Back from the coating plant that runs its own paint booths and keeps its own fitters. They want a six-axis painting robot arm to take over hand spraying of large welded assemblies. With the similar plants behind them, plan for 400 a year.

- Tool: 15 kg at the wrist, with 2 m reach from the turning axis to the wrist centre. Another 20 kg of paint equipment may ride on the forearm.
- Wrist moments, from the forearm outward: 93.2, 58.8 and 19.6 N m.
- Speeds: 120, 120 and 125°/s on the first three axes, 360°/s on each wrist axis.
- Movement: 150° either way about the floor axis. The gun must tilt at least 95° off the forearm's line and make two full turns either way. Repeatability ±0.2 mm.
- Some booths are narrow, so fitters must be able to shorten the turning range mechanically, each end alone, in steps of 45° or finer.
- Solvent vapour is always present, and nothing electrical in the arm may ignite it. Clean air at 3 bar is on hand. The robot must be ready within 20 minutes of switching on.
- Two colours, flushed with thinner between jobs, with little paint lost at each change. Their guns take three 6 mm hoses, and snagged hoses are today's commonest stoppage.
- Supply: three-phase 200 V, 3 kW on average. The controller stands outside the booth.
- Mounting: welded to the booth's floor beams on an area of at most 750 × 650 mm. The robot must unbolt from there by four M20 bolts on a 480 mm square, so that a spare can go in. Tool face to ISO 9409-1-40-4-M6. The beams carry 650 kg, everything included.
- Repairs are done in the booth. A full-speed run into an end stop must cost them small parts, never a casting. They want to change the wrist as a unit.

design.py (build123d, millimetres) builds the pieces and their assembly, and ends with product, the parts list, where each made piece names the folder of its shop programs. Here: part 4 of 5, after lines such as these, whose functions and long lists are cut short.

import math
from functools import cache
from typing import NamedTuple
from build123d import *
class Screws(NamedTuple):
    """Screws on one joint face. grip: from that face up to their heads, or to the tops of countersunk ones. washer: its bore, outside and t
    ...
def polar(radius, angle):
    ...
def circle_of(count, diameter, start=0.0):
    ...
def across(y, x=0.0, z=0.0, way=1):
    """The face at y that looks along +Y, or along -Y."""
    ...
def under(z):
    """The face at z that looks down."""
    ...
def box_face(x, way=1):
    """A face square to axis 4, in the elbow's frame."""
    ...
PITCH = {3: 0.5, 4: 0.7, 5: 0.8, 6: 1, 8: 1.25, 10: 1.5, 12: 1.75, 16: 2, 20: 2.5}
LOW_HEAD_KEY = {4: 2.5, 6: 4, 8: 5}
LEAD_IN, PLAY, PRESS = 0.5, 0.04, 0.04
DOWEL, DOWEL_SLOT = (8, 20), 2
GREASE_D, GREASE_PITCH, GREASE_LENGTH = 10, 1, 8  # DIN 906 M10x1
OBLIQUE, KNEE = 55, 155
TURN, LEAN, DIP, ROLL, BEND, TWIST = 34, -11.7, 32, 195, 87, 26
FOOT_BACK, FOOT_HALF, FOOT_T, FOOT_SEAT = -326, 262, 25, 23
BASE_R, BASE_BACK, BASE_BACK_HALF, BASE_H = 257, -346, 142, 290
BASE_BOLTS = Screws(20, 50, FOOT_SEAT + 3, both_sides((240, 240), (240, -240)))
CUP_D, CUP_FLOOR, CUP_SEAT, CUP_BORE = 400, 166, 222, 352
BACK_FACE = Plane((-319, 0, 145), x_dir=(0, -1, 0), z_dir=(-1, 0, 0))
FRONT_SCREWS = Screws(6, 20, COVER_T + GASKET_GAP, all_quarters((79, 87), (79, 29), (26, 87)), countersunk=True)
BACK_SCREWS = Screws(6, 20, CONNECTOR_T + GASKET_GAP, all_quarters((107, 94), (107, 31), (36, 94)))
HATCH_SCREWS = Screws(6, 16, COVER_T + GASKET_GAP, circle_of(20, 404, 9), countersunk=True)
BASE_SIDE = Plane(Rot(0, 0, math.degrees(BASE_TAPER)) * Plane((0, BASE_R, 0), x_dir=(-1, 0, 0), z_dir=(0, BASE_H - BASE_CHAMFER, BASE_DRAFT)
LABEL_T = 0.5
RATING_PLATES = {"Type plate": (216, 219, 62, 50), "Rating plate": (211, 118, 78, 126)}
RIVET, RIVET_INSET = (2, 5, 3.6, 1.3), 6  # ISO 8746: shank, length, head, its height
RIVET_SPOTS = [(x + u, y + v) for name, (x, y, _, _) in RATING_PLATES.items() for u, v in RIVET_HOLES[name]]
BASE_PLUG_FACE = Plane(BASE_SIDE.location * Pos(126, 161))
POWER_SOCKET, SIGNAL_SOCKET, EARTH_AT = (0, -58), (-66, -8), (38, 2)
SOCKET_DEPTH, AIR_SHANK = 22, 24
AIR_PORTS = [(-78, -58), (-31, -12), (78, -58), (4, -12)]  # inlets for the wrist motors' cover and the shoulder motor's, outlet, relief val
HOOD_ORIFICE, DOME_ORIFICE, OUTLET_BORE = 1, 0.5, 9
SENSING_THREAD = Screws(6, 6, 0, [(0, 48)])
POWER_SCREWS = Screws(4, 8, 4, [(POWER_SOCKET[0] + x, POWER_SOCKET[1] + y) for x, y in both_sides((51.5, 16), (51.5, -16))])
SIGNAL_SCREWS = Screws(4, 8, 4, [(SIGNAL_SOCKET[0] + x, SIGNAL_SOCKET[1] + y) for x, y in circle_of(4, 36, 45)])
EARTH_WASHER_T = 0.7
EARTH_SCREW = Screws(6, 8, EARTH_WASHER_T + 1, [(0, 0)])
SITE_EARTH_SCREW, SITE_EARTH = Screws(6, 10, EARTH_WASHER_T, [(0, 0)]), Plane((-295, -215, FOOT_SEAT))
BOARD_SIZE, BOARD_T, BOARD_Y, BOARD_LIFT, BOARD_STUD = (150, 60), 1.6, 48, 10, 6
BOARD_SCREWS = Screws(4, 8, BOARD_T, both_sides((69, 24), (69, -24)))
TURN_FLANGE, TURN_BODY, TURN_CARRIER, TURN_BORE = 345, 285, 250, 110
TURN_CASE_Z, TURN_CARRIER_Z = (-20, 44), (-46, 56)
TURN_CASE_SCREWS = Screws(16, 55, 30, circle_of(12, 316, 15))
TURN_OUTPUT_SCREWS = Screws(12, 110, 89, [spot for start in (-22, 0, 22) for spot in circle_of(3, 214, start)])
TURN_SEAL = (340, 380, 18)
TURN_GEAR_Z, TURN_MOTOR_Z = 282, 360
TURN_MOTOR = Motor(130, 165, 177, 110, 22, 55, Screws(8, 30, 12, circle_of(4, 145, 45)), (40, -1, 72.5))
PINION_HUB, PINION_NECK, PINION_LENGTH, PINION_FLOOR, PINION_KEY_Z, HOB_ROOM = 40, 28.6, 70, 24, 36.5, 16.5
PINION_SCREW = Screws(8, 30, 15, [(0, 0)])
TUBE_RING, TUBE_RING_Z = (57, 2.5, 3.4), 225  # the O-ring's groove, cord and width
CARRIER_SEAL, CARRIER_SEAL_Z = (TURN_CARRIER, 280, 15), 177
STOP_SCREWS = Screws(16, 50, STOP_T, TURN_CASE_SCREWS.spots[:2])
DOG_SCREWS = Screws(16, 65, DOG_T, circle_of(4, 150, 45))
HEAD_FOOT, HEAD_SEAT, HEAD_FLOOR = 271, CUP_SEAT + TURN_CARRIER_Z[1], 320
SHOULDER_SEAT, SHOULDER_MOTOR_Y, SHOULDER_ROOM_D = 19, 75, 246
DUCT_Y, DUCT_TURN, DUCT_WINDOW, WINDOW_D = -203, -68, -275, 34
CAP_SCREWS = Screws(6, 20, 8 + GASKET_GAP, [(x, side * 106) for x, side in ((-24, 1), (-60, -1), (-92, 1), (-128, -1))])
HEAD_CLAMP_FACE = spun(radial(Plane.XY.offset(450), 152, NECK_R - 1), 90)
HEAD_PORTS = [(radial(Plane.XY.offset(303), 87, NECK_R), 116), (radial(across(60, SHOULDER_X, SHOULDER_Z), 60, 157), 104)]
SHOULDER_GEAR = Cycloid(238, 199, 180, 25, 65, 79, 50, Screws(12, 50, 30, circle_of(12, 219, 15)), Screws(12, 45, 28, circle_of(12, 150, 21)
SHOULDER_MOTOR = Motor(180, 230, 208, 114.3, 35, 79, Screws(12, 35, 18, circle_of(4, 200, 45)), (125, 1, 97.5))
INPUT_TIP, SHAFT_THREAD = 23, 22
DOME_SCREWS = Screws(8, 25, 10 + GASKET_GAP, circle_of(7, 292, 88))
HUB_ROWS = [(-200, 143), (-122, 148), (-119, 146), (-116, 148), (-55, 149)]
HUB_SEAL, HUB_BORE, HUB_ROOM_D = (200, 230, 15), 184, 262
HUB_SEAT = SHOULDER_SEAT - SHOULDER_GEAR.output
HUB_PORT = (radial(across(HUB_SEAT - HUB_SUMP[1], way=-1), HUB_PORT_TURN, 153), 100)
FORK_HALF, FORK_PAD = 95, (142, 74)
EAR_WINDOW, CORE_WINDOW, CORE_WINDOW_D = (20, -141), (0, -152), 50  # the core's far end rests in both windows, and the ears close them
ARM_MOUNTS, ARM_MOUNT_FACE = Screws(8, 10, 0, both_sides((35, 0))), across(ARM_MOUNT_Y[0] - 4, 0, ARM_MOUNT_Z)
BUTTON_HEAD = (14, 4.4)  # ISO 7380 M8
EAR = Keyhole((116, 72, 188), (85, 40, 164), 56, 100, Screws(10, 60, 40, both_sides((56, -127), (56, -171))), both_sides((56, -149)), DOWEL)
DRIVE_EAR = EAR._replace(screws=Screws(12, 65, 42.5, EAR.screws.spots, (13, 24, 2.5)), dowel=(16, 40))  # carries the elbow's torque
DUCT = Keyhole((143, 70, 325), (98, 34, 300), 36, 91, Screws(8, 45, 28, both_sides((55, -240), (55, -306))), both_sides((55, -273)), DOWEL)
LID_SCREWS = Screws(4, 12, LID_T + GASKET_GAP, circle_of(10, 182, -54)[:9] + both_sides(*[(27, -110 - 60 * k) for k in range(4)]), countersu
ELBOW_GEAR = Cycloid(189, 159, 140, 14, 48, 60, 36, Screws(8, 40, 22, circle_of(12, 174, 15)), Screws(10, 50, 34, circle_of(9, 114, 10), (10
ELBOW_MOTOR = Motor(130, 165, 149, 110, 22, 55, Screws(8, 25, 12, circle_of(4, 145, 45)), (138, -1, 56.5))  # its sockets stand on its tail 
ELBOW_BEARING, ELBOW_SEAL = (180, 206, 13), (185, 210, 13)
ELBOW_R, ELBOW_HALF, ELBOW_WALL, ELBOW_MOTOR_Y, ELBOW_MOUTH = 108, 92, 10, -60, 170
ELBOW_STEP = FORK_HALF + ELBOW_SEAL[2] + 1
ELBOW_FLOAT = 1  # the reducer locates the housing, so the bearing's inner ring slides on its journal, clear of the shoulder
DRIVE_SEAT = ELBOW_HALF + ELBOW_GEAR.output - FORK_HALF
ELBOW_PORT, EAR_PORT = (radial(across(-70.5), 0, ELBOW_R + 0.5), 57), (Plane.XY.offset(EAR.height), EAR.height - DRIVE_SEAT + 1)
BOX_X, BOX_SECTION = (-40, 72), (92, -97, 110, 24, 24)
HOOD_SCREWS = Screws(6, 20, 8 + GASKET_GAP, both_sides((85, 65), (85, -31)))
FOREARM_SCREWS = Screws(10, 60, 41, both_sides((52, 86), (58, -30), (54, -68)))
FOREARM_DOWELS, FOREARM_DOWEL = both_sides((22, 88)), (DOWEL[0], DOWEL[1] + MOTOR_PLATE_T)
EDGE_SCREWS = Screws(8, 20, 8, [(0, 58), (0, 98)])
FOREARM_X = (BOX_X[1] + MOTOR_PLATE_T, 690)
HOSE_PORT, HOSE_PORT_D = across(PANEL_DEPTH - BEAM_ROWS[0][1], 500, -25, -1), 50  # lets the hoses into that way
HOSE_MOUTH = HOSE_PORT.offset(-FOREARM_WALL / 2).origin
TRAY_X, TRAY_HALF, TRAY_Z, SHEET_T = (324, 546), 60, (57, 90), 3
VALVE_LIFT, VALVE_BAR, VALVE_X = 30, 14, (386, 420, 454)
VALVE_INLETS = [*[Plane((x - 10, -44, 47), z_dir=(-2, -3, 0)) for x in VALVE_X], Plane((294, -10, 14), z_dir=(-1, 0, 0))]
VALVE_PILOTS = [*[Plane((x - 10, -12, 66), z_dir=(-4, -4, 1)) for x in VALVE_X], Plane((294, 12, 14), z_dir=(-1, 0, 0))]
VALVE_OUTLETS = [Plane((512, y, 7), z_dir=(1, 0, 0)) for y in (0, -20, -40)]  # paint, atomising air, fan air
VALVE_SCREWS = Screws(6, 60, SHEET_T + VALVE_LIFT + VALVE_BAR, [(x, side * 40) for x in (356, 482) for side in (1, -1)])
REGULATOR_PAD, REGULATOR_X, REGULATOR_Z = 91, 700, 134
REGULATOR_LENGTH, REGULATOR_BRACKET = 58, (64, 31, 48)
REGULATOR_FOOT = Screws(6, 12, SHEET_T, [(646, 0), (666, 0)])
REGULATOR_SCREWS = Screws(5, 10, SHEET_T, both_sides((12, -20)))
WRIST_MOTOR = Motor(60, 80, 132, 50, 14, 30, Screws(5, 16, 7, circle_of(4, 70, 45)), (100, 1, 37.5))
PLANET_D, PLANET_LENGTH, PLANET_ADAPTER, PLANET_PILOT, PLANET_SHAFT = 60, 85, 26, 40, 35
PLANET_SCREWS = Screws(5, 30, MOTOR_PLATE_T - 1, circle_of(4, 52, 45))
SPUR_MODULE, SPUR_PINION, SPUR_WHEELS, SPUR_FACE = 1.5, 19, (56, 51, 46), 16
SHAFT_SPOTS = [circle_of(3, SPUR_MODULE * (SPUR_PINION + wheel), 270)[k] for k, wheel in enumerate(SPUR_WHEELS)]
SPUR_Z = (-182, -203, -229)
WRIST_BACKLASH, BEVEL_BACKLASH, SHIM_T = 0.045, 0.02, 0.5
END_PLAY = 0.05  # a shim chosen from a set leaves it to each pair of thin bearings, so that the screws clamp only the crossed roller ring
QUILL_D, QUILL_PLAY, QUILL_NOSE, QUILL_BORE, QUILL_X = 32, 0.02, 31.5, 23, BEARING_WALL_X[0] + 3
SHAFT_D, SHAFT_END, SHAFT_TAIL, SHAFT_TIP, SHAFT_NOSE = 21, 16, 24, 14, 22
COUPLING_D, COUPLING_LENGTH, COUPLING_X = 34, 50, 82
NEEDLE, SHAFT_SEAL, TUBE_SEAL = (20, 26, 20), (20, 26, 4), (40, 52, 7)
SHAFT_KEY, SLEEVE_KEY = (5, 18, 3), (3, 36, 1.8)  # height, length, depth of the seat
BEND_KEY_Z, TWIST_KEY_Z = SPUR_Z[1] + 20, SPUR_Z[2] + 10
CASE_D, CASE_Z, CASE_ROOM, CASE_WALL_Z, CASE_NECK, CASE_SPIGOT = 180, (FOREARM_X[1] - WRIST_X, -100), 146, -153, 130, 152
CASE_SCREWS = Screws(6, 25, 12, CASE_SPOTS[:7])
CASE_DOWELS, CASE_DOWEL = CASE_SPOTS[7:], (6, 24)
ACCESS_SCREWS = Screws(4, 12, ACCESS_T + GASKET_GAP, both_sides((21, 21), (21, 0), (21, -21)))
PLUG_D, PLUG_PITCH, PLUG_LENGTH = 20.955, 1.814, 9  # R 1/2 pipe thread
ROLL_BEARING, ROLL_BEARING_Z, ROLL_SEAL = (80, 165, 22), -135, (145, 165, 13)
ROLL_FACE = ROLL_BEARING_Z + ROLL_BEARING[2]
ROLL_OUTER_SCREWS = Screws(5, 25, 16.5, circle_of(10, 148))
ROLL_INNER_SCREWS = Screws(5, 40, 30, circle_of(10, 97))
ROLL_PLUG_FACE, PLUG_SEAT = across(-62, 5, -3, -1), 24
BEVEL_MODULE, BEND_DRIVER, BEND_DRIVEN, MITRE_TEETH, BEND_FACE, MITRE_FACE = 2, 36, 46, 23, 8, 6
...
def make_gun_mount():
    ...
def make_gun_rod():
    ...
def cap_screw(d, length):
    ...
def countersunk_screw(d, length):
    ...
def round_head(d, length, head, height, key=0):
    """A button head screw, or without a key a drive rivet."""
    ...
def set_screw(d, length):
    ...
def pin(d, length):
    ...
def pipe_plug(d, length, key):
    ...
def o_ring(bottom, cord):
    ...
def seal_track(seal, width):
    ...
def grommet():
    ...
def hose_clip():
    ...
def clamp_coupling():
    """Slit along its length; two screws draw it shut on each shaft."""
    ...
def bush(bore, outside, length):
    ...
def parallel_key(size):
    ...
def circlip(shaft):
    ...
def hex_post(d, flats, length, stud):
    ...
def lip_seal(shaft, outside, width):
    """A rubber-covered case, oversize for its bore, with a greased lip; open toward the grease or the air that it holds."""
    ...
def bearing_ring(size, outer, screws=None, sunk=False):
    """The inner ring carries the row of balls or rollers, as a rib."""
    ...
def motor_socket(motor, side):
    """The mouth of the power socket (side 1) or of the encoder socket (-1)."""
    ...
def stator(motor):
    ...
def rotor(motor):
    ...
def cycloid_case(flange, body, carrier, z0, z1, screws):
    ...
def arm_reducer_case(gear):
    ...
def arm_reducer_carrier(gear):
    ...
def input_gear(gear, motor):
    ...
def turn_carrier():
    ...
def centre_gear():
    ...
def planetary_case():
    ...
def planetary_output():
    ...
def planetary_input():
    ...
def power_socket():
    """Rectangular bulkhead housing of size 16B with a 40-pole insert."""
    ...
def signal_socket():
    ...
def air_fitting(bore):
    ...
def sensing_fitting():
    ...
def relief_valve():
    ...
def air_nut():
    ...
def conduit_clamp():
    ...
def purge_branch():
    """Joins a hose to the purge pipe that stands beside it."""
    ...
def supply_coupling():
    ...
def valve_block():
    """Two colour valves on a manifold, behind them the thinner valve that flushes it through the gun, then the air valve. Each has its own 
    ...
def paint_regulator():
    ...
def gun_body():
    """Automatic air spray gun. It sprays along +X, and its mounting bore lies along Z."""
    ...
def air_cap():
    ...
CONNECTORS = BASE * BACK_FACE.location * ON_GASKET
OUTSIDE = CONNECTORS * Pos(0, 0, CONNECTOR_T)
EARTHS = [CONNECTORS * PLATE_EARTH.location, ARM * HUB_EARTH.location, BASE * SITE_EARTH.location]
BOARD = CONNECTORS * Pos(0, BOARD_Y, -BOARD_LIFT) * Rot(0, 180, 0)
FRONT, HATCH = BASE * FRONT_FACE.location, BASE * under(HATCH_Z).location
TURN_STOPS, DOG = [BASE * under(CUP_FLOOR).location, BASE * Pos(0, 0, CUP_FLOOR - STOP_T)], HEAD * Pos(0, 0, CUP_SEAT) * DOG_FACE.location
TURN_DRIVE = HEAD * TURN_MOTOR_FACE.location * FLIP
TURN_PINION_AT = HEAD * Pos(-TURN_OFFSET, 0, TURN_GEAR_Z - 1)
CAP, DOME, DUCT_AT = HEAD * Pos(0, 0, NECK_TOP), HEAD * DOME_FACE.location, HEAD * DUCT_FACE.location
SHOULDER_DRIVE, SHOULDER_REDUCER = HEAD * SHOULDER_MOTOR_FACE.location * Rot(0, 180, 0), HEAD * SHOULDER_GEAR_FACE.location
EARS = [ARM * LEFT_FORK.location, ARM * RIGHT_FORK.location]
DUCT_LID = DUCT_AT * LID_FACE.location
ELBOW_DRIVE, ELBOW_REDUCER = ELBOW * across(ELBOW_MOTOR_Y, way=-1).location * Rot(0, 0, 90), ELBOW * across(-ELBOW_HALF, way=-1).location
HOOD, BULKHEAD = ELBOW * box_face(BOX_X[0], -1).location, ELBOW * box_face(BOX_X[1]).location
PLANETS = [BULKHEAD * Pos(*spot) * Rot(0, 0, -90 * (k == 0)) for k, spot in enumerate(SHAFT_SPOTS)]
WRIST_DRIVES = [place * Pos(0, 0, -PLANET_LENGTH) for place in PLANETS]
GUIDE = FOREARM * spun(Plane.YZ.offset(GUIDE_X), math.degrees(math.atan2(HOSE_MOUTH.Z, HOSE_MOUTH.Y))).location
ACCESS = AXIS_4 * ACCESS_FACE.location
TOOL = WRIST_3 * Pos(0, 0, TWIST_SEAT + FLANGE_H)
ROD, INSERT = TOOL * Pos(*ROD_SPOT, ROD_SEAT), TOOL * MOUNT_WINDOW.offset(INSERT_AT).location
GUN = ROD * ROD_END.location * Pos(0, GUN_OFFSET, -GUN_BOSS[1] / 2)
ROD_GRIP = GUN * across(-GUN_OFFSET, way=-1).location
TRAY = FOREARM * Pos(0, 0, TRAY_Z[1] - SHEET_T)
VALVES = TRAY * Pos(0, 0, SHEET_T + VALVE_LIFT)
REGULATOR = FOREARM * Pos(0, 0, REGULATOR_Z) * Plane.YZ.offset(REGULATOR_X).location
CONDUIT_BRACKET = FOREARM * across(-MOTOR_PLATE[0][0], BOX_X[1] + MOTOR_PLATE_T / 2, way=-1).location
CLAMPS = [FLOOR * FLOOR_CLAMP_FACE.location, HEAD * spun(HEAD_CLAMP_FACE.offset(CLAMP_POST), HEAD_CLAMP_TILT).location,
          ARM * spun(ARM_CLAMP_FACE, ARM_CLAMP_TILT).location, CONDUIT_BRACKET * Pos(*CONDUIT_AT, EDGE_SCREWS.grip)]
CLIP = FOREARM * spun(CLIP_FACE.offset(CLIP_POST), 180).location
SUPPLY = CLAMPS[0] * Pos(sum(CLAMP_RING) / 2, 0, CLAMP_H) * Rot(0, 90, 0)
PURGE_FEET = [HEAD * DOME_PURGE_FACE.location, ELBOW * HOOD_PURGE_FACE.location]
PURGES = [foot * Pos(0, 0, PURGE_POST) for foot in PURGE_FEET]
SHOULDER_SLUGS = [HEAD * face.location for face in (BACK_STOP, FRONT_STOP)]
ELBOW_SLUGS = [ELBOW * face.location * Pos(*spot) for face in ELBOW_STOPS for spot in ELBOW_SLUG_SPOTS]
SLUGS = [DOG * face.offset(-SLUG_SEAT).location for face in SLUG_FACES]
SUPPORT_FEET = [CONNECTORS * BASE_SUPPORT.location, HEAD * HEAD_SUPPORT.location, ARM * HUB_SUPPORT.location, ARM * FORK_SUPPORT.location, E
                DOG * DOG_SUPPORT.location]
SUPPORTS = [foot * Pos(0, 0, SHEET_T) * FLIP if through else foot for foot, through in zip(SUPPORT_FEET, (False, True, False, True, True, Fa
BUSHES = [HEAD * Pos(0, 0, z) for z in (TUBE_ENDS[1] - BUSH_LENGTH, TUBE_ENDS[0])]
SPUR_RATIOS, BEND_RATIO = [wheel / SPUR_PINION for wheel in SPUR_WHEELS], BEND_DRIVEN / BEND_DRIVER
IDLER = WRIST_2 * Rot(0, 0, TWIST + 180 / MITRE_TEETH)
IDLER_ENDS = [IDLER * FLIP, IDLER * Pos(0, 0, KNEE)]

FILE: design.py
WHEEL_TURNS = ROLL, ROLL + BEND * BEND_RATIO + 180 / BEND_DRIVER, ROLL + BEND + TWIST
BEND_SLEEVE, TWIST_TUBE = (AXIS_4 * Rot(0, 0, turn) for turn in WHEEL_TURNS[1:])
SHAFT_TURNS = [math.degrees(math.atan2(y, x)) * (1 + ratio) + 180 + 180 / SPUR_PINION - turn * ratio for (x, y), ratio, turn in zip(SHAFT_SPOTS, SPUR_RATIOS, WHEEL_TURNS)]
OUTPUTS = [BULKHEAD * Pos(*spot) * Rot(0, 0, turn) for spot, turn in zip(SHAFT_SPOTS, SHAFT_TURNS)]
COUPLINGS = [place * Pos(0, 0, COUPLING_X - BOX_X[1]) for place in OUTPUTS]
SHAFTS = [place * Pos(0, 0, COUPLING_LENGTH) for place in COUPLINGS]
PINIONS = [place * Pos(0, 0, shaft_length(k)) for k, place in enumerate(SHAFTS)]
QUILLS = [BULKHEAD * Pos(*spot, QUILL_X - BOX_X[1]) for spot in SHAFT_SPOTS]
NEEDLES = [place * Pos(0, 0, z) for k, place in enumerate(QUILLS) for z in (SHAFT_SEAL[2], quill_length(k) - NEEDLE[2] - LEAD_IN)]
KEY_SEATS = [*[place * Pos(SHAFT_END / 2 - SHAFT_KEY[2], 0, -SHAFT_TAIL / 2) for place in SHAFTS], TWIST_TUBE * Pos(TUBE_BEARING[0] / 2 - SHAFT_KEY[2], 0, TWIST_KEY_Z)]
SLEEVE_KEY_SEAT = BEND_SLEEVE * Pos(SLEEVE_BEARING[0] / 2 - SLEEVE_KEY[2], 0, BEND_KEY_Z)
LINERS = [WRIST_1, WRIST_2 * Pos(0, 0, KNEE) * Rot(0, 0, 180)]
SLEEVE_BEARINGS = [WRIST_1 * Pos(0, 0, z) for z in (SLEEVE_Z[1] - SLEEVE_BEARING[2], SLEEVE_BEARING_Z)]
TUBE_BEARINGS = [*[WRIST_1 * Pos(0, 0, z) for z in (TUBE_Z[1] - TUBE_BEARING[2], SLEEVE_Z[0])], *[end * Pos(0, 0, -IDLER_SHOULDER - TUBE_BEARING[2]) for end in IDLER_ENDS],
                 AXIS_4 * Pos(0, 0, TAIL_BEARING_Z)]
DOWELS = [frame * Pos(*spot, -DOWEL[1] / 2) for frame, shape in ((DUCT_AT, DUCT), (EARS[0], EAR)) for spot in shape.dowels]
PLUGS = [WRIST_2 * KNEE_PAD_FACE.location, WRIST_1 * ROLL_PLUG_FACE.location, BASE * BASE_PLUG_FACE.location]
GREASE_PLUGS = [link * face.offset(-0.5).location for link, (face, _) in (
    *[(HEAD, port) for port in HEAD_PORTS], (ARM, HUB_PORT), (EARS[1], EAR_PORT), (ELBOW, ELBOW_PORT))]
TRACKS = {"Hub": (HUB_SEAL, 17), "Elbow": (ELBOW_SEAL, 16), "Roll": (ROLL_SEAL, 12), "Bend": (BEND_SEAL, 12)}  # the seal, and its sleeve's width

# Cap screws: their pattern, and each joint face with the body that carries it
SCREWS = {
    "Base bolt": (BASE_BOLTS, [(BASE, "base")]),
    "Front cover screw": (FRONT_SCREWS, [(FRONT, "base")]),
    "Connector plate screw": (BACK_SCREWS, [(BASE * BACK_FACE.location, "base")]),
    "Bottom cover screw": (HATCH_SCREWS, [(HATCH, "base")]),
    "Power socket screw": (POWER_SCREWS, [(OUTSIDE, "base")]),
    "Signal socket screw": (SIGNAL_SCREWS, [(OUTSIDE, "base")]),
    "Earth screw": (EARTH_SCREW, [(EARTHS[0], "base"), (EARTHS[1], "lower arm")]),
    "Site earth screw": (SITE_EARTH_SCREW, [(EARTHS[2], "base")]),
    "Board screw": (BOARD_SCREWS, [(BOARD, "base")]),
    "Stop screw": (STOP_SCREWS, [(TURN_STOPS[0] * Rot(0, 0, turn), "base") for turn in (0, -60)]),

    "Turn case screw": (TURN_CASE_SCREWS, [(BASE * Pos(0, 0, CUP_SEAT), "base")]),
    "Turn output screw": (TURN_OUTPUT_SCREWS, [(HEAD * under(HEAD_SEAT).location, "head")]),
    "Dog screw": (DOG_SCREWS, [(DOG, "head")]),
    "Turn motor screw": (TURN_MOTOR.screws, [(TURN_DRIVE * FLIP, "head")]),
    "Turn pinion screw": (PINION_SCREW, [(TURN_PINION_AT * under(PINION_FLOOR).location, "turn rotor")]),
    "Turn cover screw": (CAP_SCREWS, [(CAP, "head")]),
    "Shoulder case screw": (SHOULDER_GEAR.case_screws, [(SHOULDER_REDUCER, "head")]),
    "Shoulder output screw": (SHOULDER_GEAR.output_screws, [(ARM * across(HUB_SEAT, way=-1).location, "lower arm")]),
    "Shoulder motor screw": (SHOULDER_MOTOR.screws, [(SHOULDER_DRIVE * FLIP, "head")]),
    "Shoulder pinion screw": (Screws(8, 60, SHOULDER_GEAR.output - 14 - INPUT_TIP, [(0, 0)]), [(SHOULDER_REDUCER * Pos(0, 0, INPUT_TIP), "shoulder rotor")]),
    "Shoulder cover screw": (DOME_SCREWS, [(DOME, "head")]),
    "Duct screw": (DUCT.screws, [(DUCT_AT, "head")]),
    "Duct lid screw": (LID_SCREWS, [(DUCT_LID, "head")]),
    "Ear screw": (EAR.screws, [(EARS[0], "lower arm")]),
    "Drive ear screw": (DRIVE_EAR.screws, [(EARS[1], "lower arm")]),
    "Elbow case screw": (ELBOW_GEAR.case_screws, [(ELBOW_REDUCER, "forearm")]),
    "Elbow output screw": (ELBOW_GEAR.output_screws, [(EARS[1] * Pos(0, 0, DRIVE_SEAT), "lower arm")]),
    "Elbow motor screw": (ELBOW_MOTOR.screws, [(ELBOW_DRIVE * FLIP, "forearm")]),
    "Elbow pinion screw": (Screws(8, 40, ELBOW_GEAR.output - 14 - INPUT_TIP, [(0, 0)]), [(ELBOW_REDUCER * Pos(0, 0, INPUT_TIP), "elbow rotor")]),
    "Wrist reducer screw": (PLANET_SCREWS, [(place, "forearm") for place in PLANETS]),
    "Wrist motor screw": (WRIST_MOTOR.screws, [(place * FLIP, "forearm") for place in WRIST_DRIVES]),
    "Wrist cover screw": (HOOD_SCREWS, [(HOOD, "forearm")]),
    "Forearm screw": (FOREARM_SCREWS, [(ELBOW * box_face(FOREARM_X[0], -1).location, "forearm")]),
    "Gear case screw": (CASE_SCREWS, [(AXIS_4 * Pos(0, 0, CASE_Z[0]), "forearm")]),
    "Access cover screw": (ACCESS_SCREWS, [(ACCESS, "forearm")]),
    "Roll bearing screw": (ROLL_OUTER_SCREWS, [(AXIS_4 * Pos(0, 0, ROLL_BEARING_Z), "forearm")]),
    "Roll gear screw": (ROLL_INNER_SCREWS, [(WRIST_1 * under(ROLL_FACE).location, "roll housing")]),
    "Bend bearing screw": (BEND_OUTER_SCREWS, [(AXIS_5 * Pos(0, 0, ROLL_MOUTH_Z), "roll housing")]),
    "Bend bevel screw": (BEND_INNER_SCREWS, [(WRIST_2 * under(BEND_RECESS_Z).location, "bend housing")]),
    "Twist bearing screw": (TWIST_OUTER_SCREWS, [(AXIS_6 * Pos(0, 0, KNEE_MOUTH_Z), "bend housing")]),
    "Flange screw": (TWIST_INNER_SCREWS, [(WRIST_3 * Pos(0, 0, TWIST_PILOT_Z), "flange")]),
    "Tool screw": (TOOL_SCREWS, [(TOOL, "flange")]),
    "Valve screw": (VALVE_SCREWS, [(TRAY, "forearm")]),
    "Regulator foot screw": (REGULATOR_FOOT, [(FOREARM * Pos(0, 0, REGULATOR_PAD), "forearm")]),
    "Regulator screw": (REGULATOR_SCREWS, [(REGULATOR, "forearm")]),
    "Conduit bracket screw": (EDGE_SCREWS, [(CONDUIT_BRACKET, "forearm")]),
    "Clamp screw": (CLAMP_SCREW, list(zip(CLAMPS, ("base", "head", "lower arm", "forearm")))),
    "Clip screw": (CLIP_SCREW, [(CLIP, "forearm")]),
    "Base support screw": (BASE_SUPPORT_SCREWS, [(SUPPORT_FEET[0], "base")]),
    "Support screw": (SUPPORT_SCREWS, list(zip(SUPPORT_FEET[1:], ("head", "lower arm", "lower arm", "forearm", "head")))),
}


def cap_screws(name):
    screws, faces = SCREWS[name]
    screw = (countersunk_screw if screws.countersunk else cap_screw)(screws.d, screws.length)
    return [face * Pos(x, y, screws.grip) * screw for face, _ in faces for x, y in screws.spots]


def washers(name):
    screws, ((face, _),) = SCREWS[f"{name} screw"]
    return [face * Pos(x, y, screws.seat) * bush(*screws.washer) for x, y in screws.spots]


def point(frame, x=0.0, y=0.0, z=0.0):
    return list((frame * Pos(x, y, z)).position)


def way(frame, x=0.0, y=0.0, z=0.0):
    return list((frame * Pos(x, y, z)).position - frame.position)


def copies(name, *numbers):
    return [f"{name}-{k}" for k in numbers]


def one(*names):
    return [f"{name}-1" for name in names]


def screw_copies(name, face=0):
    count = len(SCREWS[name][0].spots)
    return copies(name, *range(face * count + 1, (face + 1) * count + 1))


def washer_copies(name):
    return [copy.replace("screw", "washer") for copy in screw_copies(f"{name} screw")]


def put(names, frame, travel):
    """A step of the assembly: they come along the frame's Z axis, from the side that travel's sign gives."""
    return {"put": [names] if isinstance(names, str) else names, "from": way(frame, z=math.copysign(1, travel)), "travel": abs(travel)}


def put_aside(name, frame, travel=30):
    return put(name, frame * Rot(0, 90, 0), travel)


def screw_in(name, travel=0, face=0):
    screws, faces = SCREWS[name]
    return put(screw_copies(name, face), faces[face][0], travel or screws.length + 20)


def screw_in_on_washers(name, travel):
    return [screw_in(f"{name} screw", travel) | {"put": washer_copies(name)}, screw_in(f"{name} screw", travel)]


def screw_in_from_the_side(name, clear=1):
    """For screws in pockets: each is laid in from the side and then run down."""
    screws, ((face, _),) = SCREWS[name]
    return [{"put": [copy], "path": [way(face, z=screws.length + clear), way(face, 1.5 * x, 1.5 * y)]} for copy, (x, y) in zip(screw_copies(name), screws.spots)]


def group(name, first, *steps):
    return {"group": name, "steps": [{"put": [first] if isinstance(first, str) else first}, *steps]}


def rings(name, k=1):
    return [f"{name} inner ring-{k}", f"{name} outer ring-{k}"]


def thread(face, d, depth, spot=(0, 0), male=False, pitch=None):
    return {"male": male, "d": d, "pitch": pitch or PITCH[d], "from": point(face.location, *spot), "to": point(face.location, *spot, -depth)}


def threads(face, screws):
    return [thread(face, screws.d, thread_depth(screws), spot) for spot in screws.spots]


def made(material, finish, *names):
    return {name: {"folder": name.lower().replace(" ", "_"), "material": material, "finish": finish} for name in names}


def bought(what, grams, finish="steel", material="steel", **more):
    return {"bought": what, "grams": grams, "finish": finish, "material": material, **more}


def servo(name, what, motor, grams):
    end = [thread(level(motor.shaft_length), 8, SHAFT_THREAD)] if motor.shaft > SHAFT_END else []
    what = f"AC servo motor 200 V {what}, {motor.square} flange, with oil seal, 24 V brake and absolute encoder"
    return {f"{name} stator": bought(what, 0.75 * grams, "black paint"), f"{name} rotor": bought(what, 0.25 * grams, threads=end)}


def planetary(name, ratio):
    what = f"low-backlash planetary gearbox size 60, {ratio}:1, 3 arcmin, 40 N m, 64 N m peak, {SHAFT_END} mm shaft"
    ends = threads(Plane.XY, PLANET_SCREWS) + threads(under(-PLANET_LENGTH), WRIST_MOTOR.screws)
    return {f"{name} reducer case": bought(what, 750, "aluminium", threads=ends), f"{name} reducer output": bought(what, 270), f"{name} reducer input": bought(what, 80)}


def bearing(name, what, size, grams):
    what += " {}x{}x{}".format(*size)
    return {f"{name} inner ring": bought(what, 0.45 * grams), f"{name} outer ring": bought(what, 0.55 * grams)}


def hinge(name, on, moves, frame, limits=None, drawn=0.0):
    """About the frame's Z axis. limits count from the robot's own zero, and drawn is the angle at which it stands."""
    joint = {"name": name, "type": "hinge", "on": on, "moves": moves, "at": point(frame), "axis": way(frame, z=1)}
    return joint | {"range": [end - drawn for end in limits]} if limits else joint


def couple(follows, drive, ratio, follower, driver, **more):
    return {"follows": follows, "drive": drive, "ratio": ratio, "between": [follower, driver], **more}


# Wiring. The controller stands outside the booth: its stop circuit and its two purge switches cut all six amplifiers and brakes.
# It also holds the fuses of every rail but the cell's, which has a resistor and a diode.
#   3 x 200 V from amplifiers 1 to 6, by the power socket and the arm harness: 11.3 A turn, 16 A shoulder, 5.7 A elbow, 3.6 A for each wrist motor
#   24 V from brake outputs 1 to 6, by the same way: 0.8 A for each main brake, 0.3 A for each wrist brake
#   5 V, 0.6 A and six serial pairs from the encoder inputs, by the signal socket, the battery board and a screened cable of three pairs to each encoder
#   3.6 V from the cell on the battery board, in the same cables, while the controller is off
# Each screen's drain wire joins the encoder's case to the board's frame ground, and so by the brass posts to the earthed connector plate and the signal socket's shell.
# Purge air: at 3 bar two orifices send 33 litres a minute by a tube to the far end of the wrist motors' cover, and 8 to the far end of the shoulder motor's: five changes in 14 minutes.
# The tubes lose 0.5 bar at most, so the orifices stay choked and set the flow. The air comes back through elbow housing, ear, lower arm, duct, head and base, which lose 0.001 bar.
# The outlet's check valve holds the rooms at 0.1 bar, and the relief valve opens at 0.45. Both lie downstream of all six motors.
# The outlet's tube goes to the controller's flow switch, and the sensing fitting's to its pressure switch.
SIGNAL_PLUG, ENCODER_PLUGS = (40, -19), [(50 - 20 * k, 14) for k in range(6)]
SIGNAL_NETS = ["+5V", "+5V", *[f"PS{n}+" for n in range(1, 7)], "GND", "GND", *[f"PS{n}-" for n in range(1, 7)]]
TIE_Z, HOSE_D = (CROSS_TIES[1], 70, CROSS_TIES[0], 70, 55, CROSS_TIES[1]), 8

# For each axis: stator, motor, frame, power plug, phase wire, amps, brake wire, amps
FEEDS = [
    ("Turn stator-1", TURN_MOTOR, TURN_DRIVE, "Mega-Fit 2x3", 14, 11.3, 16, 0.8),
    ("Shoulder stator-1", SHOULDER_MOTOR, SHOULDER_DRIVE, "Mega-Fit 2x3", 12, 16, 16, 0.8),
    ("Elbow stator-1", ELBOW_MOTOR, ELBOW_DRIVE, "Mini-Fit 2x3", 18, 5.7, 22, 0.8),
    *[(f"Wrist stator-{k}", WRIST_MOTOR, frame, "Mini-Fit 2x3", 20, 3.6, 22, 0.3) for k, frame in enumerate(WRIST_DRIVES, 1)],
]


def encoder_nets(axis):
    return "+5V", "GND", "VBAT", "FG", "GND", f"PS{axis}+", f"PS{axis}-"


def end(on, by, frame, **more):
    return {"on": on, "by": by, "at": point(frame), "out": way(frame, z=1), "row": way(frame, 1), **more}


def earth_lug(k, *out):
    lug = EARTHS[k] * Pos(0, 0, EARTH_WASHER_T)
    return {"on": f"Earth screw-{k + 1}", "by": "ring M6", "at": point(lug), "out": way(lug, *out), "row": way(lug, z=1)}


def led(frame, *spots):
    return [point(frame, *spot) for spot in spots]


def signal_lead():
    colours = {"+5V": "red", "GND": "black"}
    return {
        "name": "Signal lead", "after": "Board screw-1",
        "ends": {"socket": end("Signal socket-1", "solder", OUTSIDE * Pos(*SIGNAL_SOCKET, -SOCKET_DEPTH) * FLIP,
                               pins={str(k): point(OUTSIDE * Pos(*SIGNAL_SOCKET, -SOCKET_DEPTH), *spot) for k, spot in enumerate(circle_of(11, 13) + circle_of(5, 6), 1)}),
                 "board": {"board": "Battery board-1", "ref": "J1"}},
        "runs": [{"via": ["socket", 115, *led(CONNECTORS, (-66, -6, -42), (-53, 10, -62), (-41, 27, -48)), "board"], "cover": "twisted"}],
        "wires": [[net, f"socket.{k}", f"board.{k}", f"AWG26 PTFE {colours.get(net, 'blue' if net.endswith('+') else 'white')}", 0.3 if net in colours else 0.02]
                  for k, net in enumerate(SIGNAL_NETS, 1)],
    }


def arm_harness():
    """Fine-stranded leads, tied on both sides of each joint and sleeved between. They only bend: round axis 1 in two flat turns of conduit
    on the base's floor, which wind and unwind like a clock spring, at the shoulder in a coil, and at the elbow in a loop."""
    socket = OUTSIDE * Pos(*POWER_SOCKET, -SOCKET_DEPTH) * FLIP
    ends = {
        "socket": end("Power socket-1", "ferrule", socket, pins={str(k + 1): point(socket, 7.5 * (k // 4 - 4), 7 * (k % 4 - 1.5)) for k in range(36)} | {"PE": point(socket, 37)}),
        "earth": earth_lug(0, 0, 1),
        "arm earth": earth_lug(1, -1),
        "hood inlet": end("Air inlet-1", "fitting", OUTSIDE * Pos(*AIR_PORTS[0], -AIR_SHANK) * FLIP),
        "dome inlet": end("Shoulder air inlet-1", "fitting", OUTSIDE * Pos(*AIR_PORTS[1], -AIR_SHANK) * FLIP),
        **{name: end(f"Purge branch-{k}", "fitting", place * Pos(BRANCH_PITCH, 0, BRANCH_H)) for k, (name, place) in enumerate(zip(("dome", "hood"), PURGES), 1)},
    }
    holds = {f"tie {k}": {"tie": f"Cable support-{k}", "at": point(frame, -2.5 if k in (1, 6) else 0, 0, z), "along": way(frame, z=1)} for k, (frame, z) in enumerate(zip(SUPPORTS, TIE_Z), 1)}
    for k, along in ((1, way(BASE, 0.25, -1)), (3, way(ARM, z=1)), (6, way(HEAD, y=-1))):
        holds[f"tie {k}"]["along"] = along
    for k, (name, place) in enumerate(zip(("neck", "foot"), BUSHES), 1):
        holds[name] = {"by": f"Harness bush-{k}", "at": point(place, z=BUSH_LENGTH / 2), "along": way(HEAD, z=1), "after": f"Harness bush-{k}"}
    for k in (2, 4):
        holds[f"tie {k}"]["after"] = f"Cable support-{k}"
    coil = [(x, -243 + 27 * k, z) for k in range(5) for x, z in [polar(66, 120 - 60 * k)]]
    floor_coil = [(*polar(212 - 7 * k, 240 + 45 * k), max(90 - 25 * k, FOOT_T + 17)) for k in range(15)]
    to_shoulder = (15, 15, 460), (90, 60, 470), (155, 72, 476), (186, 100, 502)
    runs = [
        ["socket", 105, "tie 1"], ["hood inlet", 180, "tie 1"], ["dome inlet", 135, "tie 1"],
        ["tie 5", 350, *led(ELBOW, (-12, 40, 105), (-30, 42, 170), (-85, 12, 212), (-102, 0, 262), (-70, 0, 294)), "hood"],
        ["neck", 480, *led(HEAD, *to_shoulder), *led(PURGES[0], (-45, 15, 10), (-42, 15, 55), (-16, 12, 82)), "dome"],
        ["socket", 115, *led(CONNECTORS, (20, -56, -45), (38, -38, -22)), "earth"],
        ["tie 3", 110, *led(ARM, (-50, -117, 25), (-32, -98, 38)), "arm earth"],
        {"via": ["tie 1", 1960, *led(BASE, *floor_coil), "tie 6"], "cover": "conduit 23"},
        {"via": ["tie 6", 245, *led(HEAD, (-75, -52, 66), (-20, -45, 92)), "foot", 218, "neck"], "cover": "braid"},
        {"via": ["neck", 195, *led(HEAD, (6, -30, 465)), "tie 2"], "cover": "ties"},
        {"via": ["tie 2", 715, *led(DUCT_AT, (0, DUCT_WINDOW, -5), (0, -240, 38), (0, -140, 46)), *led(ARM, *coil), "tie 3"], "cover": "braid"},
        {"via": ["tie 3", 790, *led(ARM, (-48, -118, 70), (-20, -110, 180), (-15, -40, 600), (-20, -20, 690)), "tie 4"], "cover": "ties"},
        {"via": ["tie 4", 412, *led(EARS[0], (*EAR_WINDOW, 0), (8, -128, 58), (-16, -50, 70), (-40, 38, 62)), "tie 5"], "cover": "braid"},
    ]
    branches = [
        ("neck", 310, led(HEAD, (-3, -15, 470), (-30, -80, 510), (-85, -80, 480))),
        ("neck", 370, led(HEAD, *to_shoulder)),
        ("tie 5", 260, led(ELBOW, (-22, 40, 80), (-52, 42, 74), (-56, 90, 50), (-56, 128, 30))),
        ("tie 5", 185, led(ELBOW, (-8, 38, 100), (-20, 42, 148), (-60, 42, 160))),
        *[("tie 5", 372, led(ELBOW, (5, 38, 100), (28, 46, 170), (28, 8, 215), (15, 5 * side, 275), (-35, 35 * side, 295))) for side in (1, -1)],
    ]
    wires = [["PE", "socket.PE", "earth.1", "AWG12 PTFE green-yellow"], ["PE", "socket.PE", "arm earth.1", "AWG16 PTFE green-yellow"]]
    cables = [{"kind": "PU hose 6x4", "d": PIPE_D, "from": start, "to": finish} for start, finish in (("hood inlet", "hood"), ("dome inlet", "dome"))]
    for n, ((copy, motor, frame, plug, gauge, amps, brake_gauge, brake_amps), (start, length, path), tail) in enumerate(zip(FEEDS, branches, (180, 165, 150, 140, 135, 135)), 1):
        keyed = {"keyed": f"coding and sleeve of axis {n}"}
        ends[f"motor {n}"] = end(copy, plug, frame * motor_socket(motor, 1).location, **keyed)
        ends[f"encoder {n}"] = end(copy, "Micro-Fit 2x4", frame * motor_socket(motor, -1).location, **keyed)
        ends[f"board {n}"] = {"board": "Battery board-1", "ref": f"J{n + 1}", **keyed}
        runs += [{"via": [start, length, *path, f"motor {n}"], "cover": "ties"}, [start, length + 10, *path, f"encoder {n}"], [f"board {n}", tail, "tie 1"]]
        leads = [(f"U{n}", gauge, "red", amps), (f"V{n}", gauge, "white", amps), (f"W{n}", gauge, "black", amps), ("PE", gauge, "green-yellow", 0),
                 (f"BRAKE{n}+", brake_gauge, "brown", brake_amps), (f"BRAKE{n}-", brake_gauge, "blue", brake_amps)]
        wires += [[net, f"socket.{6 * n - 6 + k}", f"motor {n}.{k}", f"AWG{size} PTFE 600 V {colour}", load] for k, (net, size, colour, load) in enumerate(leads, 1)]
        cores = zip(encoder_nets(n), ("red", "black", "orange", "drain", "brown", "blue", "white"))
        cables.append({"kind": "3x2x0.14 screened robot cable", "d": 4, "from": f"board {n}", "to": f"encoder {n}",
                       "cores": [[net, str(k), str(k), colour, 0 if net == "FG" else 0.1] for k, (net, colour) in enumerate(cores, 1)]})
    return {"name": "Arm", "after": "@connector plate", "ends": ends, "holds": holds, "runs": runs, "wires": wires, "cables": cables}


def supply_hoses():
    """Two paints, the thinner, the atomising air and the four valves' pilot air, in one conduit from the booth's coupling on the floor plate to the valves.
    Behind the base it lies in a loop, which winds round the neck as the head turns"""
    rings = [frame * Pos(sum(CLAMP_RING) / 2, 0, CLAMP_H) for frame in CLAMPS]
    ends = {f"{name} {k}": end("Valve block-1", "fitting", VALVES * port.location) for name, ports in (("valve", VALVE_INLETS), ("pilot", VALVE_PILOTS)) for k, port in enumerate(ports, 1)}
    hoses = [{"kind": f"blue {plastic} hose 8x6", "d": HOSE_D, "from": "booth", "to": f"valve {k}"} for k, plastic in enumerate(("PA", "PA", "PA", "PU"), 1)]
    pilots = [{"kind": "blue PU hose 4x2.5", "d": 4, "from": "booth", "to": f"pilot {k}"} for k in range(1, 5)]
    holds = {f"clamp {k}": {"by": f"Conduit clamp-{k}", "at": point(frame), "along": way(frame, 1)} for k, frame in enumerate(rings[1:], 2)}
    holds["mouth"] = {"at": point(FOREARM, 204, -140, 146), "along": way(FOREARM, 1, 0.2, 0.1)}
    arch = [(-229, 50, 569), (-209, -10, 635), (-191, -100, 660), (-149, -200, 660), (-33, -265, 650)]
    bow = [(140, -320, 665), (250, -320, 750), (285, -280, 850), (290, -210, 944), (250, -170, 1030)]
    loop = [(-280, -480, 135), (-120, -790, 280), (-80, -520, 380), (-240, -200, 340)]
    conduit = ["booth", 1880, *led(BASE, *loop), "clamp 2", 1440, *led(HEAD, *arch, *bow),
               "clamp 3", 945, *led(ARM, (-40, -200, 680), (-40, -280, 830), (-40, -260, 1040), (40, -190, 1140)), "clamp 4", 145, "mouth"]
    return {
        "name": "Paint and air supply", "holds": holds,
        "ends": ends | {"booth": end("Supply coupling-1", "fitting", SUPPLY * Pos(0, 0, 20))},
        "runs": [{"via": conduit, "cover": "conduit 32"}, *[["mouth", length, valve] for valve, length in zip(ends, (215, 245, 280, 175, 235, 265, 300, 205))]],
        "cables": hoses + pilots,
    }


PAINT_HOSE, AIR_HOSE = {"kind": "white PTFE hose 6x4", "d": PIPE_D}, {"kind": "blue PU hose 6x4", "d": PIPE_D}


def paint_link():
    ends = {"valve": end("Valve block-1", "fitting", VALVES * VALVE_OUTLETS[0].location),
            "regulator": end("Paint regulator-1", "fitting", REGULATOR * under(-REGULATOR_LENGTH - 18).location)}
    return {"name": "Paint link", "ends": ends, "runs": [["valve", 120, "regulator"]], "cables": [PAINT_HOSE | {"from": "valve", "to": "regulator"}]}


def gun_hoses():
    """Paint, atomising air and fan air in one tied bundle, which passes behind the wrist clear of the gun's sweep, and hangs in a loop of spare length under the gun.
    Between the two it lies in a coil on the forearm's far side, which takes up the wrist's turns, and goes through the hollow wrist"""
    ends = {"regulator": end("Paint regulator-1", "fitting", REGULATOR * level(18).location),
            **{name: end("Valve block-1", "fitting", VALVES * port.location) for name, port in zip(("air valve", "fan valve"), VALVE_OUTLETS[1:])},
            **{name: end("Spray gun-1", "fitting", GUN * port.location) for name, port in zip(("paint", "air", "fan"), GUN_PORTS)}}
    holds = {
        "pair": {"at": point(FOREARM, 775, -14, 126), "along": way(FOREARM, 1, -0.5, -0.17)},
        "clip": {"by": "Hose clip-1", "at": point(CLIP, 0, CLIP_OFFSET, BUNDLE_D / 2 + CLIP_SCREW.grip), "along": way(CLIP, 1)},
        "mount": {"by": "Hose insert-1", "at": point(INSERT, z=INSERT_LENGTH / 2), "along": way(INSERT, z=1)},
        "fork": {"at": point(TOOL, 6, 16, 52), "along": way(TOOL, -0.72, -0.42, 0.55)},
    }
    # It turns in behind the first wrist housing, not at the mount, where the gun would catch it
    behind = led(FOREARM, (840, -55, 102), (890, -125, 55), (900, -175, -10), (860, -185, -55), (780, -160, -45), (680, -138, 0))
    coil = led(FOREARM, *[(470 + x, 2 * k - 158, z - 30) for k in range(28) for x, z in [polar(62, 90 + 45 * k)]], HOSE_MOUTH)
    wrist = [*led(GUIDE, (40, 0, -40), (16, 0, -16), (4, 0, 2), (0, 0, 25), (0, 0, GUIDE_LENGTH)), *led(AXIS_5, (0, 0, 15), (0, 0, KNEE - 15)), *led(TOOL, (0, 0, -36), (0, 0, -8))]
    below = led(TOOL, (20, -70, 42), (85, -100, 55), (160, -85, 42), (205, -25, 10), (180, 35, -12), (120, 50, -8), (55, 36, 20))
    runs = [["regulator", 60, "pair"], ["air valve", 272, *led(FOREARM, (660, -42, 118)), "pair"], ["fan valve", 272, *led(FOREARM, (660, -50, 120)), "pair"],
            {"via": ["pair", 610, *behind, "clip"], "cover": "ties"}, ["clip", 2150, *coil, *wrist, "mount"], {"via": ["mount", 700, *below, "fork"], "cover": "ties"},
            ["fork", 124, "paint"], ["fork", 181, "air"], ["fork", 130, "fan"]]
    return {"name": "Gun hoses", "ends": ends, "holds": holds, "runs": runs,
            "cables": [PAINT_HOSE | {"from": "regulator", "to": "paint"}, *[AIR_HOSE | {"from": f"{name} valve", "to": name} for name in ("air", "fan")]]}


if __name__ == "__main__":
    support, coupling, pinion, spacer, idler = make_cable_support(), clamp_coupling(), make_wrist_pinion(), make_sleeve_spacer(), make_idler_bevel()
    wrist_stator, wrist_rotor, clamp, nut = stator(WRIST_MOTOR), rotor(WRIST_MOTOR), conduit_clamp(), air_nut()
    planet_case, planet_output, planet_input = planetary_case(), planetary_output(), planetary_input()
    liner, sleeve_shim, tube_shim, stop = make_liner_half(), make_sleeve_shim(), make_tube_shim(), make_turn_stop()
    slug, shoulder_slug, elbow_slug, pipe, branch = make_crush_slug(), make_shoulder_slug(), make_elbow_slug(), make_purge_pipe(), purge_branch()
    assembly = Compound(children=[
        FLOOR * make_floor_plate(),  # Floor plate-1
        BASE * make_base(),  # Base-1
        *[BASE * Pos(x, y, FOOT_SEAT) * bush(21, 37, 3) for x, y in BASE_BOLTS.spots],  # Base washer
        BASE * BASE_SIDE.location * Pos(*RATING_PLATES["Type plate"][:2]) * make_type_plate(),  # Type plate-1
        BASE * BASE_SIDE.location * Pos(*RATING_PLATES["Rating plate"][:2]) * make_rating_plate(),  # Rating plate-1
        *[BASE * BASE_SIDE.location * Pos(x, y, LABEL_T) * round_head(RIVET[0] + 2 * PRESS, *RIVET[1:]) for x, y in RIVET_SPOTS],  # Plate rivet
        FRONT * SQUEEZED * make_front_gasket(),  # Front gasket-1
        FRONT * ON_GASKET * make_front_cover(),  # Front cover-1
        HATCH * SQUEEZED * make_bottom_gasket(),  # Bottom gasket-1
        HATCH * ON_GASKET * make_bottom_cover(),  # Bottom cover-1
        HATCH * ON_GASKET * FLIP * make_glide_disc(),  # Glide disc-1
        BASE * BACK_FACE.location * SQUEEZED * make_back_gasket(),  # Back gasket-1
        CONNECTORS * make_connector_plate(),  # Connector plate-1
        OUTSIDE * power_socket(),  # Power socket-1
        OUTSIDE * signal_socket(),  # Signal socket-1
        OUTSIDE * Pos(*AIR_PORTS[0]) * air_fitting(HOOD_ORIFICE),  # Air inlet-1
        OUTSIDE * Pos(*AIR_PORTS[1]) * air_fitting(DOME_ORIFICE),  # Shoulder air inlet-1
        OUTSIDE * Pos(*AIR_PORTS[2]) * air_fitting(OUTLET_BORE),  # Air outlet-1
        OUTSIDE * Pos(*AIR_PORTS[3]) * relief_valve(),  # Relief valve-1
        OUTSIDE * Pos(*SENSING_THREAD.spots[0]) * sensing_fitting(),  # Sensing fitting-1
        *[CONNECTORS * Pos(*port) * FLIP * nut for port in AIR_PORTS],  # Air fitting nut
        *[place * bush(6.4, 11, EARTH_WASHER_T) for place in EARTHS],  # Earth lock washer
        *[BOARD * Pos(x, y, -BOARD_LIFT) * hex_post(4, 7, BOARD_LIFT, BOARD_STUD) for x, y in BOARD_SCREWS.spots],  # Board post
        BOARD * make_battery_board(),  # Battery board-1
        *[place * support for place in SUPPORTS],  # Cable support
        *[place * stop for place in TURN_STOPS],  # Turn stop
        DOG * make_turn_dog(),  # Turn dog-1
        *[place * slug for place in SLUGS],  # Crush slug
        BASE * Pos(0, 0, CUP_SEAT) * cycloid_case(TURN_FLANGE, TURN_BODY, TURN_CARRIER, *TURN_CASE_Z, TURN_CASE_SCREWS),  # Turn reducer case-1
        HEAD * Pos(0, 0, CUP_SEAT) * turn_carrier(),  # Turn reducer carrier-1
        HEAD * Pos(0, 0, TURN_GEAR_Z) * centre_gear(),  # Turn reducer gear-1

        BASE * Pos(0, 0, BASE_H - TURN_SEAL[2]) * lip_seal(*TURN_SEAL),  # Turn seal-1
        BASE * under(CARRIER_SEAL_Z + CARRIER_SEAL[2]).location * lip_seal(TURN_CARRIER - PLAY, *CARRIER_SEAL[1:]),  # Carrier seal-1
        HEAD * make_head(),  # Head-1
        *[place * shoulder_slug for place in SHOULDER_SLUGS],  # Shoulder slug
        HEAD * make_cable_tube(),  # Cable tube-1
        HEAD * Pos(0, 0, TUBE_RING_Z) * o_ring(*TUBE_RING[:2]),  # Tube O-ring-1
        TURN_DRIVE * stator(TURN_MOTOR),  # Turn stator-1
        TURN_DRIVE * rotor(TURN_MOTOR),  # Turn rotor-1
        TURN_PINION_AT * make_turn_pinion(),  # Turn pinion-1
        CAP * SQUEEZED * make_turn_cover_gasket(),  # Turn cover gasket-1
        CAP * ON_GASKET * make_turn_motor_cover(),  # Turn motor cover-1
        SHOULDER_REDUCER * arm_reducer_case(SHOULDER_GEAR),  # Shoulder reducer case-1
        ARM * across(SHOULDER_SEAT, way=-1).location * arm_reducer_carrier(SHOULDER_GEAR),  # Shoulder reducer carrier-1
        SHOULDER_DRIVE * Pos(0, 0, SHOULDER_MOTOR_Y - SHOULDER_SEAT) * input_gear(SHOULDER_GEAR, SHOULDER_MOTOR),  # Shoulder reducer gear-1
        SHOULDER_DRIVE * stator(SHOULDER_MOTOR),  # Shoulder stator-1
        SHOULDER_DRIVE * rotor(SHOULDER_MOTOR),  # Shoulder rotor-1
        DOME * SQUEEZED * make_shoulder_cover_gasket(),  # Shoulder cover gasket-1
        DOME * ON_GASKET * make_shoulder_motor_cover(),  # Shoulder motor cover-1
        DUCT_AT * make_cable_duct(),  # Cable duct-1
        DUCT_LID * SQUEEZED * make_duct_gasket(),  # Duct gasket-1
        DUCT_LID * ON_GASKET * make_duct_lid(),  # Duct lid-1
        DUCT_AT * under(HUB_SEAL[2]).location * lip_seal(*HUB_SEAL),  # Hub seal-1
        ARM * make_lower_arm(),  # Lower arm-1
        *[ARM * ARM_MOUNT_FACE.location * Pos(*spot) * round_head(*ARM_MOUNTS[:2], *BUTTON_HEAD, LOW_HEAD_KEY[ARM_MOUNTS.d]) for spot in ARM_MOUNTS.spots],  # Blanking screw
        ARM * across(HUB_ROWS[0][0], way=-1).location * seal_track(*TRACKS["Hub"]),  # Hub wear sleeve-1
        *[place * pin(*DOWEL) for place in DOWELS],  # Dowel
        *[EARS[1] * Pos(*spot, -DRIVE_EAR.dowel[1] / 2) * pin(*DRIVE_EAR.dowel) for spot in EAR.dowels],  # Drive ear dowel
        EARS[0] * make_cable_ear(),  # Cable ear-1
        EARS[1] * make_drive_ear(),  # Drive ear-1
        EARS[0] * Pos(0, 0, ELBOW_STEP + ELBOW_FLOAT - FORK_HALF) * bearing_ring(ELBOW_BEARING, False),  # Elbow bearing inner ring-1
        EARS[0] * Pos(0, 0, ELBOW_STEP + ELBOW_FLOAT - FORK_HALF) * bearing_ring(ELBOW_BEARING, True),  # Elbow bearing outer ring-1
        EARS[0] * under(ELBOW_SEAL[2]).location * lip_seal(*ELBOW_SEAL),  # Elbow seal-1
        ELBOW * make_elbow_housing(),  # Elbow housing-1
        ELBOW * across(ELBOW_HALF).location * seal_track(*TRACKS["Elbow"]),  # Elbow wear sleeve-1
        *[place * elbow_slug for place in ELBOW_SLUGS],  # Elbow slug
        ELBOW_REDUCER * arm_reducer_case(ELBOW_GEAR),  # Elbow reducer case-1
        EARS[1] * Pos(0, 0, ELBOW_HALF - FORK_HALF) * arm_reducer_carrier(ELBOW_GEAR),  # Elbow reducer carrier-1
        ELBOW_DRIVE * Pos(0, 0, ELBOW_HALF + ELBOW_MOTOR_Y) * input_gear(ELBOW_GEAR, ELBOW_MOTOR),  # Elbow reducer gear-1
        ELBOW_DRIVE * stator(ELBOW_MOTOR),  # Elbow stator-1
        ELBOW_DRIVE * rotor(ELBOW_MOTOR),  # Elbow rotor-1
        BULKHEAD * make_motor_plate(),  # Motor plate-1
        *[BULKHEAD * Pos(x, y, -DOWEL[1] / 2) * pin(*FOREARM_DOWEL) for x, y in FOREARM_DOWELS],  # Forearm dowel
        *[place * wrist_stator for place in WRIST_DRIVES],  # Wrist stator
        *[place * wrist_rotor for place in WRIST_DRIVES],  # Wrist rotor
        PLANETS[0] * planet_case,  # Roll reducer case-1
        PLANETS[1] * planet_case,  # Bend reducer case-1
        PLANETS[2] * planet_case,  # Twist reducer case-1
        PLANETS[0] * planet_input,  # Roll reducer input-1
        PLANETS[1] * planet_input,  # Bend reducer input-1
        PLANETS[2] * planet_input,  # Twist reducer input-1
        OUTPUTS[0] * planet_output,  # Roll reducer output-1
        OUTPUTS[1] * planet_output,  # Bend reducer output-1
        OUTPUTS[2] * planet_output,  # Twist reducer output-1
        HOOD * SQUEEZED * make_wrist_cover_gasket(),  # Wrist cover gasket-1
        HOOD * ON_GASKET * make_wrist_motor_cover(),  # Wrist motor cover-1
        *[place * coupling for place in COUPLINGS],  # Shaft coupling
        SHAFTS[0] * make_roll_shaft(),  # Roll shaft-1
        SHAFTS[1] * make_bend_shaft(),  # Bend shaft-1
        SHAFTS[2] * make_twist_shaft(),  # Twist shaft-1
        *[place * parallel_key(SHAFT_KEY) for place in KEY_SEATS],  # Shaft key
        FOREARM * make_forearm(),  # Forearm-1
        FOREARM * HOSE_PORT.location * grommet(),  # Hose grommet-1
        FOREARM * CLIP_FACE.location * hex_post(CLIP_THREAD.d, 10, CLIP_POST, CLIP_THREAD.length),  # Clip post-1
        CLIP * hose_clip(),  # Hose clip-1
        GUIDE * make_hose_guide(),  # Hose guide-1
        AXIS_4 * Pos(0, 0, GUIDE_BUSH_Z) * make_guide_bush(),  # Guide bush-1
        QUILLS[0] * make_roll_quill(),  # Roll quill-1
        QUILLS[1] * make_bend_quill(),  # Bend quill-1
        QUILLS[2] * make_twist_quill(),  # Twist quill-1
        *[place * bush(NEEDLE[0] + PLAY, *NEEDLE[1:]) for place in NEEDLES],  # Needle bearing
        *[place * under(SHAFT_SEAL[2]).location * lip_seal(*SHAFT_SEAL) for place in QUILLS],  # Shaft seal
        AXIS_4 * Pos(0, 0, TUBE_SEAL_Z) * lip_seal(TUBE_SEAL[0] - PLAY, *TUBE_SEAL[1:]),  # Tube seal-1
        AXIS_4 * Pos(*CASE_DOWELS[0], CASE_Z[0] - CASE_DOWEL[1] / 2) * pin(*CASE_DOWEL),  # Gear case dowel-1
        *[place * pinion for place in PINIONS],  # Wrist pinion
        *[place * Pos(0, 0, SPUR_FACE + 2) * circlip(SHAFT_TIP) for place in PINIONS],  # Pinion circlip
        AXIS_4 * make_gear_case(),  # Gear case-1
        ACCESS * SQUEEZED * make_access_gasket(),  # Access gasket-1
        ACCESS * ON_GASKET * make_access_cover(),  # Access cover-1
        WRIST_1 * Pos(0, 0, ROLL_BEARING_Z) * bearing_ring(ROLL_BEARING, False, ROLL_INNER_SCREWS),  # Roll bearing inner ring-1
        AXIS_4 * Pos(0, 0, ROLL_BEARING_Z) * bearing_ring(ROLL_BEARING, True, ROLL_OUTER_SCREWS, True),  # Roll bearing outer ring-1
        AXIS_4 * Pos(0, 0, ROLL_FACE) * lip_seal(*ROLL_SEAL),  # Roll seal-1
        WRIST_1 * under(CASE_Z[1] + 1).location * seal_track(*TRACKS["Roll"]),  # Roll wear sleeve-1
        WRIST_1 * make_roll_housing(),  # Roll housing-1
        WRIST_1 * Pos(0, 0, SPUR_Z[0]) * make_roll_gear(),  # Roll gear-1
        BEND_SLEEVE * make_bend_sleeve(),  # Bend sleeve-1
        *[place * bearing_ring(SLEEVE_BEARING, False) for place in SLEEVE_BEARINGS],  # Sleeve bearing inner ring
        *[place * bearing_ring(SLEEVE_BEARING, True) for place in SLEEVE_BEARINGS],  # Sleeve bearing outer ring
        *[place * Pos(0, 0, -SPACER_LENGTH) * spacer for place in SLEEVE_BEARINGS],  # Sleeve spacer
        *[BEND_SLEEVE * Pos(0, 0, z) * sleeve_shim for z in (SLEEVE_Z[1], SPUR_Z[1] + BEND_GEAR[-1])],  # Sleeve shim
        SLEEVE_BEARINGS[1] * Pos(0, 0, -SHIM_T - END_PLAY) * make_sleeve_end_shim(),  # Sleeve end shim-1
        BEND_SLEEVE * Pos(0, 0, SPUR_Z[1]) * make_bend_gear(),  # Bend gear-1
        BEND_SLEEVE * under(SPUR_Z[1]).location * circlip(SLEEVE_BEARING[0]),  # Bend circlip-1
        TWIST_TUBE * make_twist_tube(),  # Twist tube-1
        *[place * bearing_ring(TUBE_BEARING, False) for place in TUBE_BEARINGS],  # Tube bearing inner ring
        *[place * bearing_ring(TUBE_BEARING, True) for place in TUBE_BEARINGS],  # Tube bearing outer ring
        TWIST_TUBE * Pos(0, 0, SPUR_Z[2]) * make_twist_gear(),  # Twist gear-1
        TWIST_TUBE * under(TUBE_CLIP_Z).location * circlip(TUBE_BEARING[0]),  # Twist circlip-1
        *[TWIST_TUBE * Pos(0, 0, z) * tube_shim for z in (TUBE_Z[1], SPUR_Z[2] + TWIST_GEAR[-1], TAIL_BEARING_Z + TUBE_BEARING[2], TUBE_CLIP_Z)],  # Tube shim
        SLEEVE_KEY_SEAT * parallel_key(SLEEVE_KEY),  # Gear key-1
        *[LINERS[n] * LINER_LEGS[k].location * liner for n, k in ((0, 0), (0, 1), (1, 1))],  # Liner half
        LINERS[1] * LINER_LEGS[0].location * make_long_liner_half(),  # Long liner half-1
        *[place * leg.offset(LINER_RING_Z).location * o_ring(*LINER_RING[:2]) for place in LINERS for leg in LINER_LEGS],  # Liner O-ring
        WRIST_2 * FLIP * make_bend_bevel(),  # Bend bevel-1
        WRIST_2 * Pos(0, 0, BEND_BEARING_Z) * bearing_ring(BEND_BEARING, False),  # Bend bearing inner ring-1
        AXIS_5 * Pos(0, 0, BEND_BEARING_Z) * bearing_ring(BEND_BEARING, True),  # Bend bearing outer ring-1
        AXIS_5 * Pos(0, 0, BEND_SEAT) * make_seal_ring(),  # Seal ring-1
        AXIS_5 * Pos(0, 0, BEND_SEAT + SEAL_RING_T - BEND_SEAL[2]) * lip_seal(*BEND_SEAL),  # Bend seal-1
        WRIST_2 * make_bend_housing(),  # Bend housing-1
        WRIST_2 * under(KNEE_ROWS[0][0]).location * seal_track(*TRACKS["Bend"]),  # Bend wear sleeve-1
        *[place * pipe_plug(PLUG_D, PLUG_LENGTH, 10) for place in PLUGS],  # Pipe plug
        *[place * pipe_plug(GREASE_D, GREASE_LENGTH, 5) for place in GREASE_PLUGS],  # Grease plug
        *[place * idler for place in IDLER_ENDS],  # Idler bevel
        IDLER * Pos(0, 0, IDLER_SHOULDER + TUBE_BEARING[2]) * make_idler_sleeve(),  # Idler sleeve-1
        WRIST_2 * Pos(0, 0, IDLER_SHOULDER - SHIM_T - END_PLAY) * make_idler_end_shim(),  # Idler end shim-1
        WRIST_3 * FLIP * make_twist_bevel(),  # Twist bevel-1
        WRIST_3 * under(TWIST_BEARING_Z).location * make_bevel_shim(),  # Bevel shim-1
        WRIST_3 * Pos(0, 0, TWIST_BEARING_Z) * bearing_ring(TWIST_BEARING, False),  # Twist bearing inner ring-1
        AXIS_6 * Pos(0, 0, TWIST_BEARING_Z) * bearing_ring(TWIST_BEARING, True),  # Twist bearing outer ring-1
        AXIS_6 * Pos(0, 0, TWIST_SEAT) * make_nose_ring(),  # Nose ring-1
        AXIS_6 * Pos(0, 0, TWIST_SEAT + NOSE_RING_T - TWIST_SEAL[2]) * lip_seal(*TWIST_SEAL),  # Twist seal-1
        WRIST_3 * Pos(0, 0, TWIST_SEAT) * make_tool_flange(),  # Tool flange-1
        TOOL * Pos(*TOOL_PINS[0], -TOOL_PIN[1] / 2) * pin(*TOOL_PIN),  # Tool pin-1
        TOOL * make_gun_mount(),  # Gun mount-1
        ROD * make_gun_rod(),  # Gun rod-1
        ROD_GRIP * Pos(0, 0, ROD_D / 2 + ROD_SCREW.length) * set_screw(*ROD_SCREW[:2]),  # Rod set screw-1
        INSERT * bush(BUNDLE_D, MOUNT_WINDOW_D + 0.4, INSERT_LENGTH),  # Hose insert-1
        GUN * gun_body(),  # Spray gun-1
        GUN * air_cap(),  # Air cap-1
        TRAY * Pos(TRAY_X[0], 0, 0) * make_valve_tray(),  # Valve tray-1
        *[TRAY * Pos(x, y, SHEET_T) * bush(6.4, 12, VALVE_LIFT) for x, y in VALVE_SCREWS.spots],  # Valve spacer
        VALVES * valve_block(),  # Valve block-1
        FOREARM * Pos(REGULATOR_X, 0, REGULATOR_PAD) * make_regulator_bracket(),  # Regulator bracket-1
        REGULATOR * paint_regulator(),  # Paint regulator-1
        CONDUIT_BRACKET * make_conduit_bracket(),  # Conduit bracket-1
        HEAD * HEAD_CLAMP_FACE.location * hex_post(8, 17, CLAMP_POST, 8),  # Clamp post-1
        *[place * clamp for place in CLAMPS],  # Conduit clamp
        SUPPLY * supply_coupling(),  # Supply coupling-1
        *[place * hex_post(PURGE_THREAD.d, 10, PURGE_POST, PURGE_THREAD.length) for place in PURGE_FEET],  # Purge post
        *[place * branch for place in PURGES],  # Purge branch
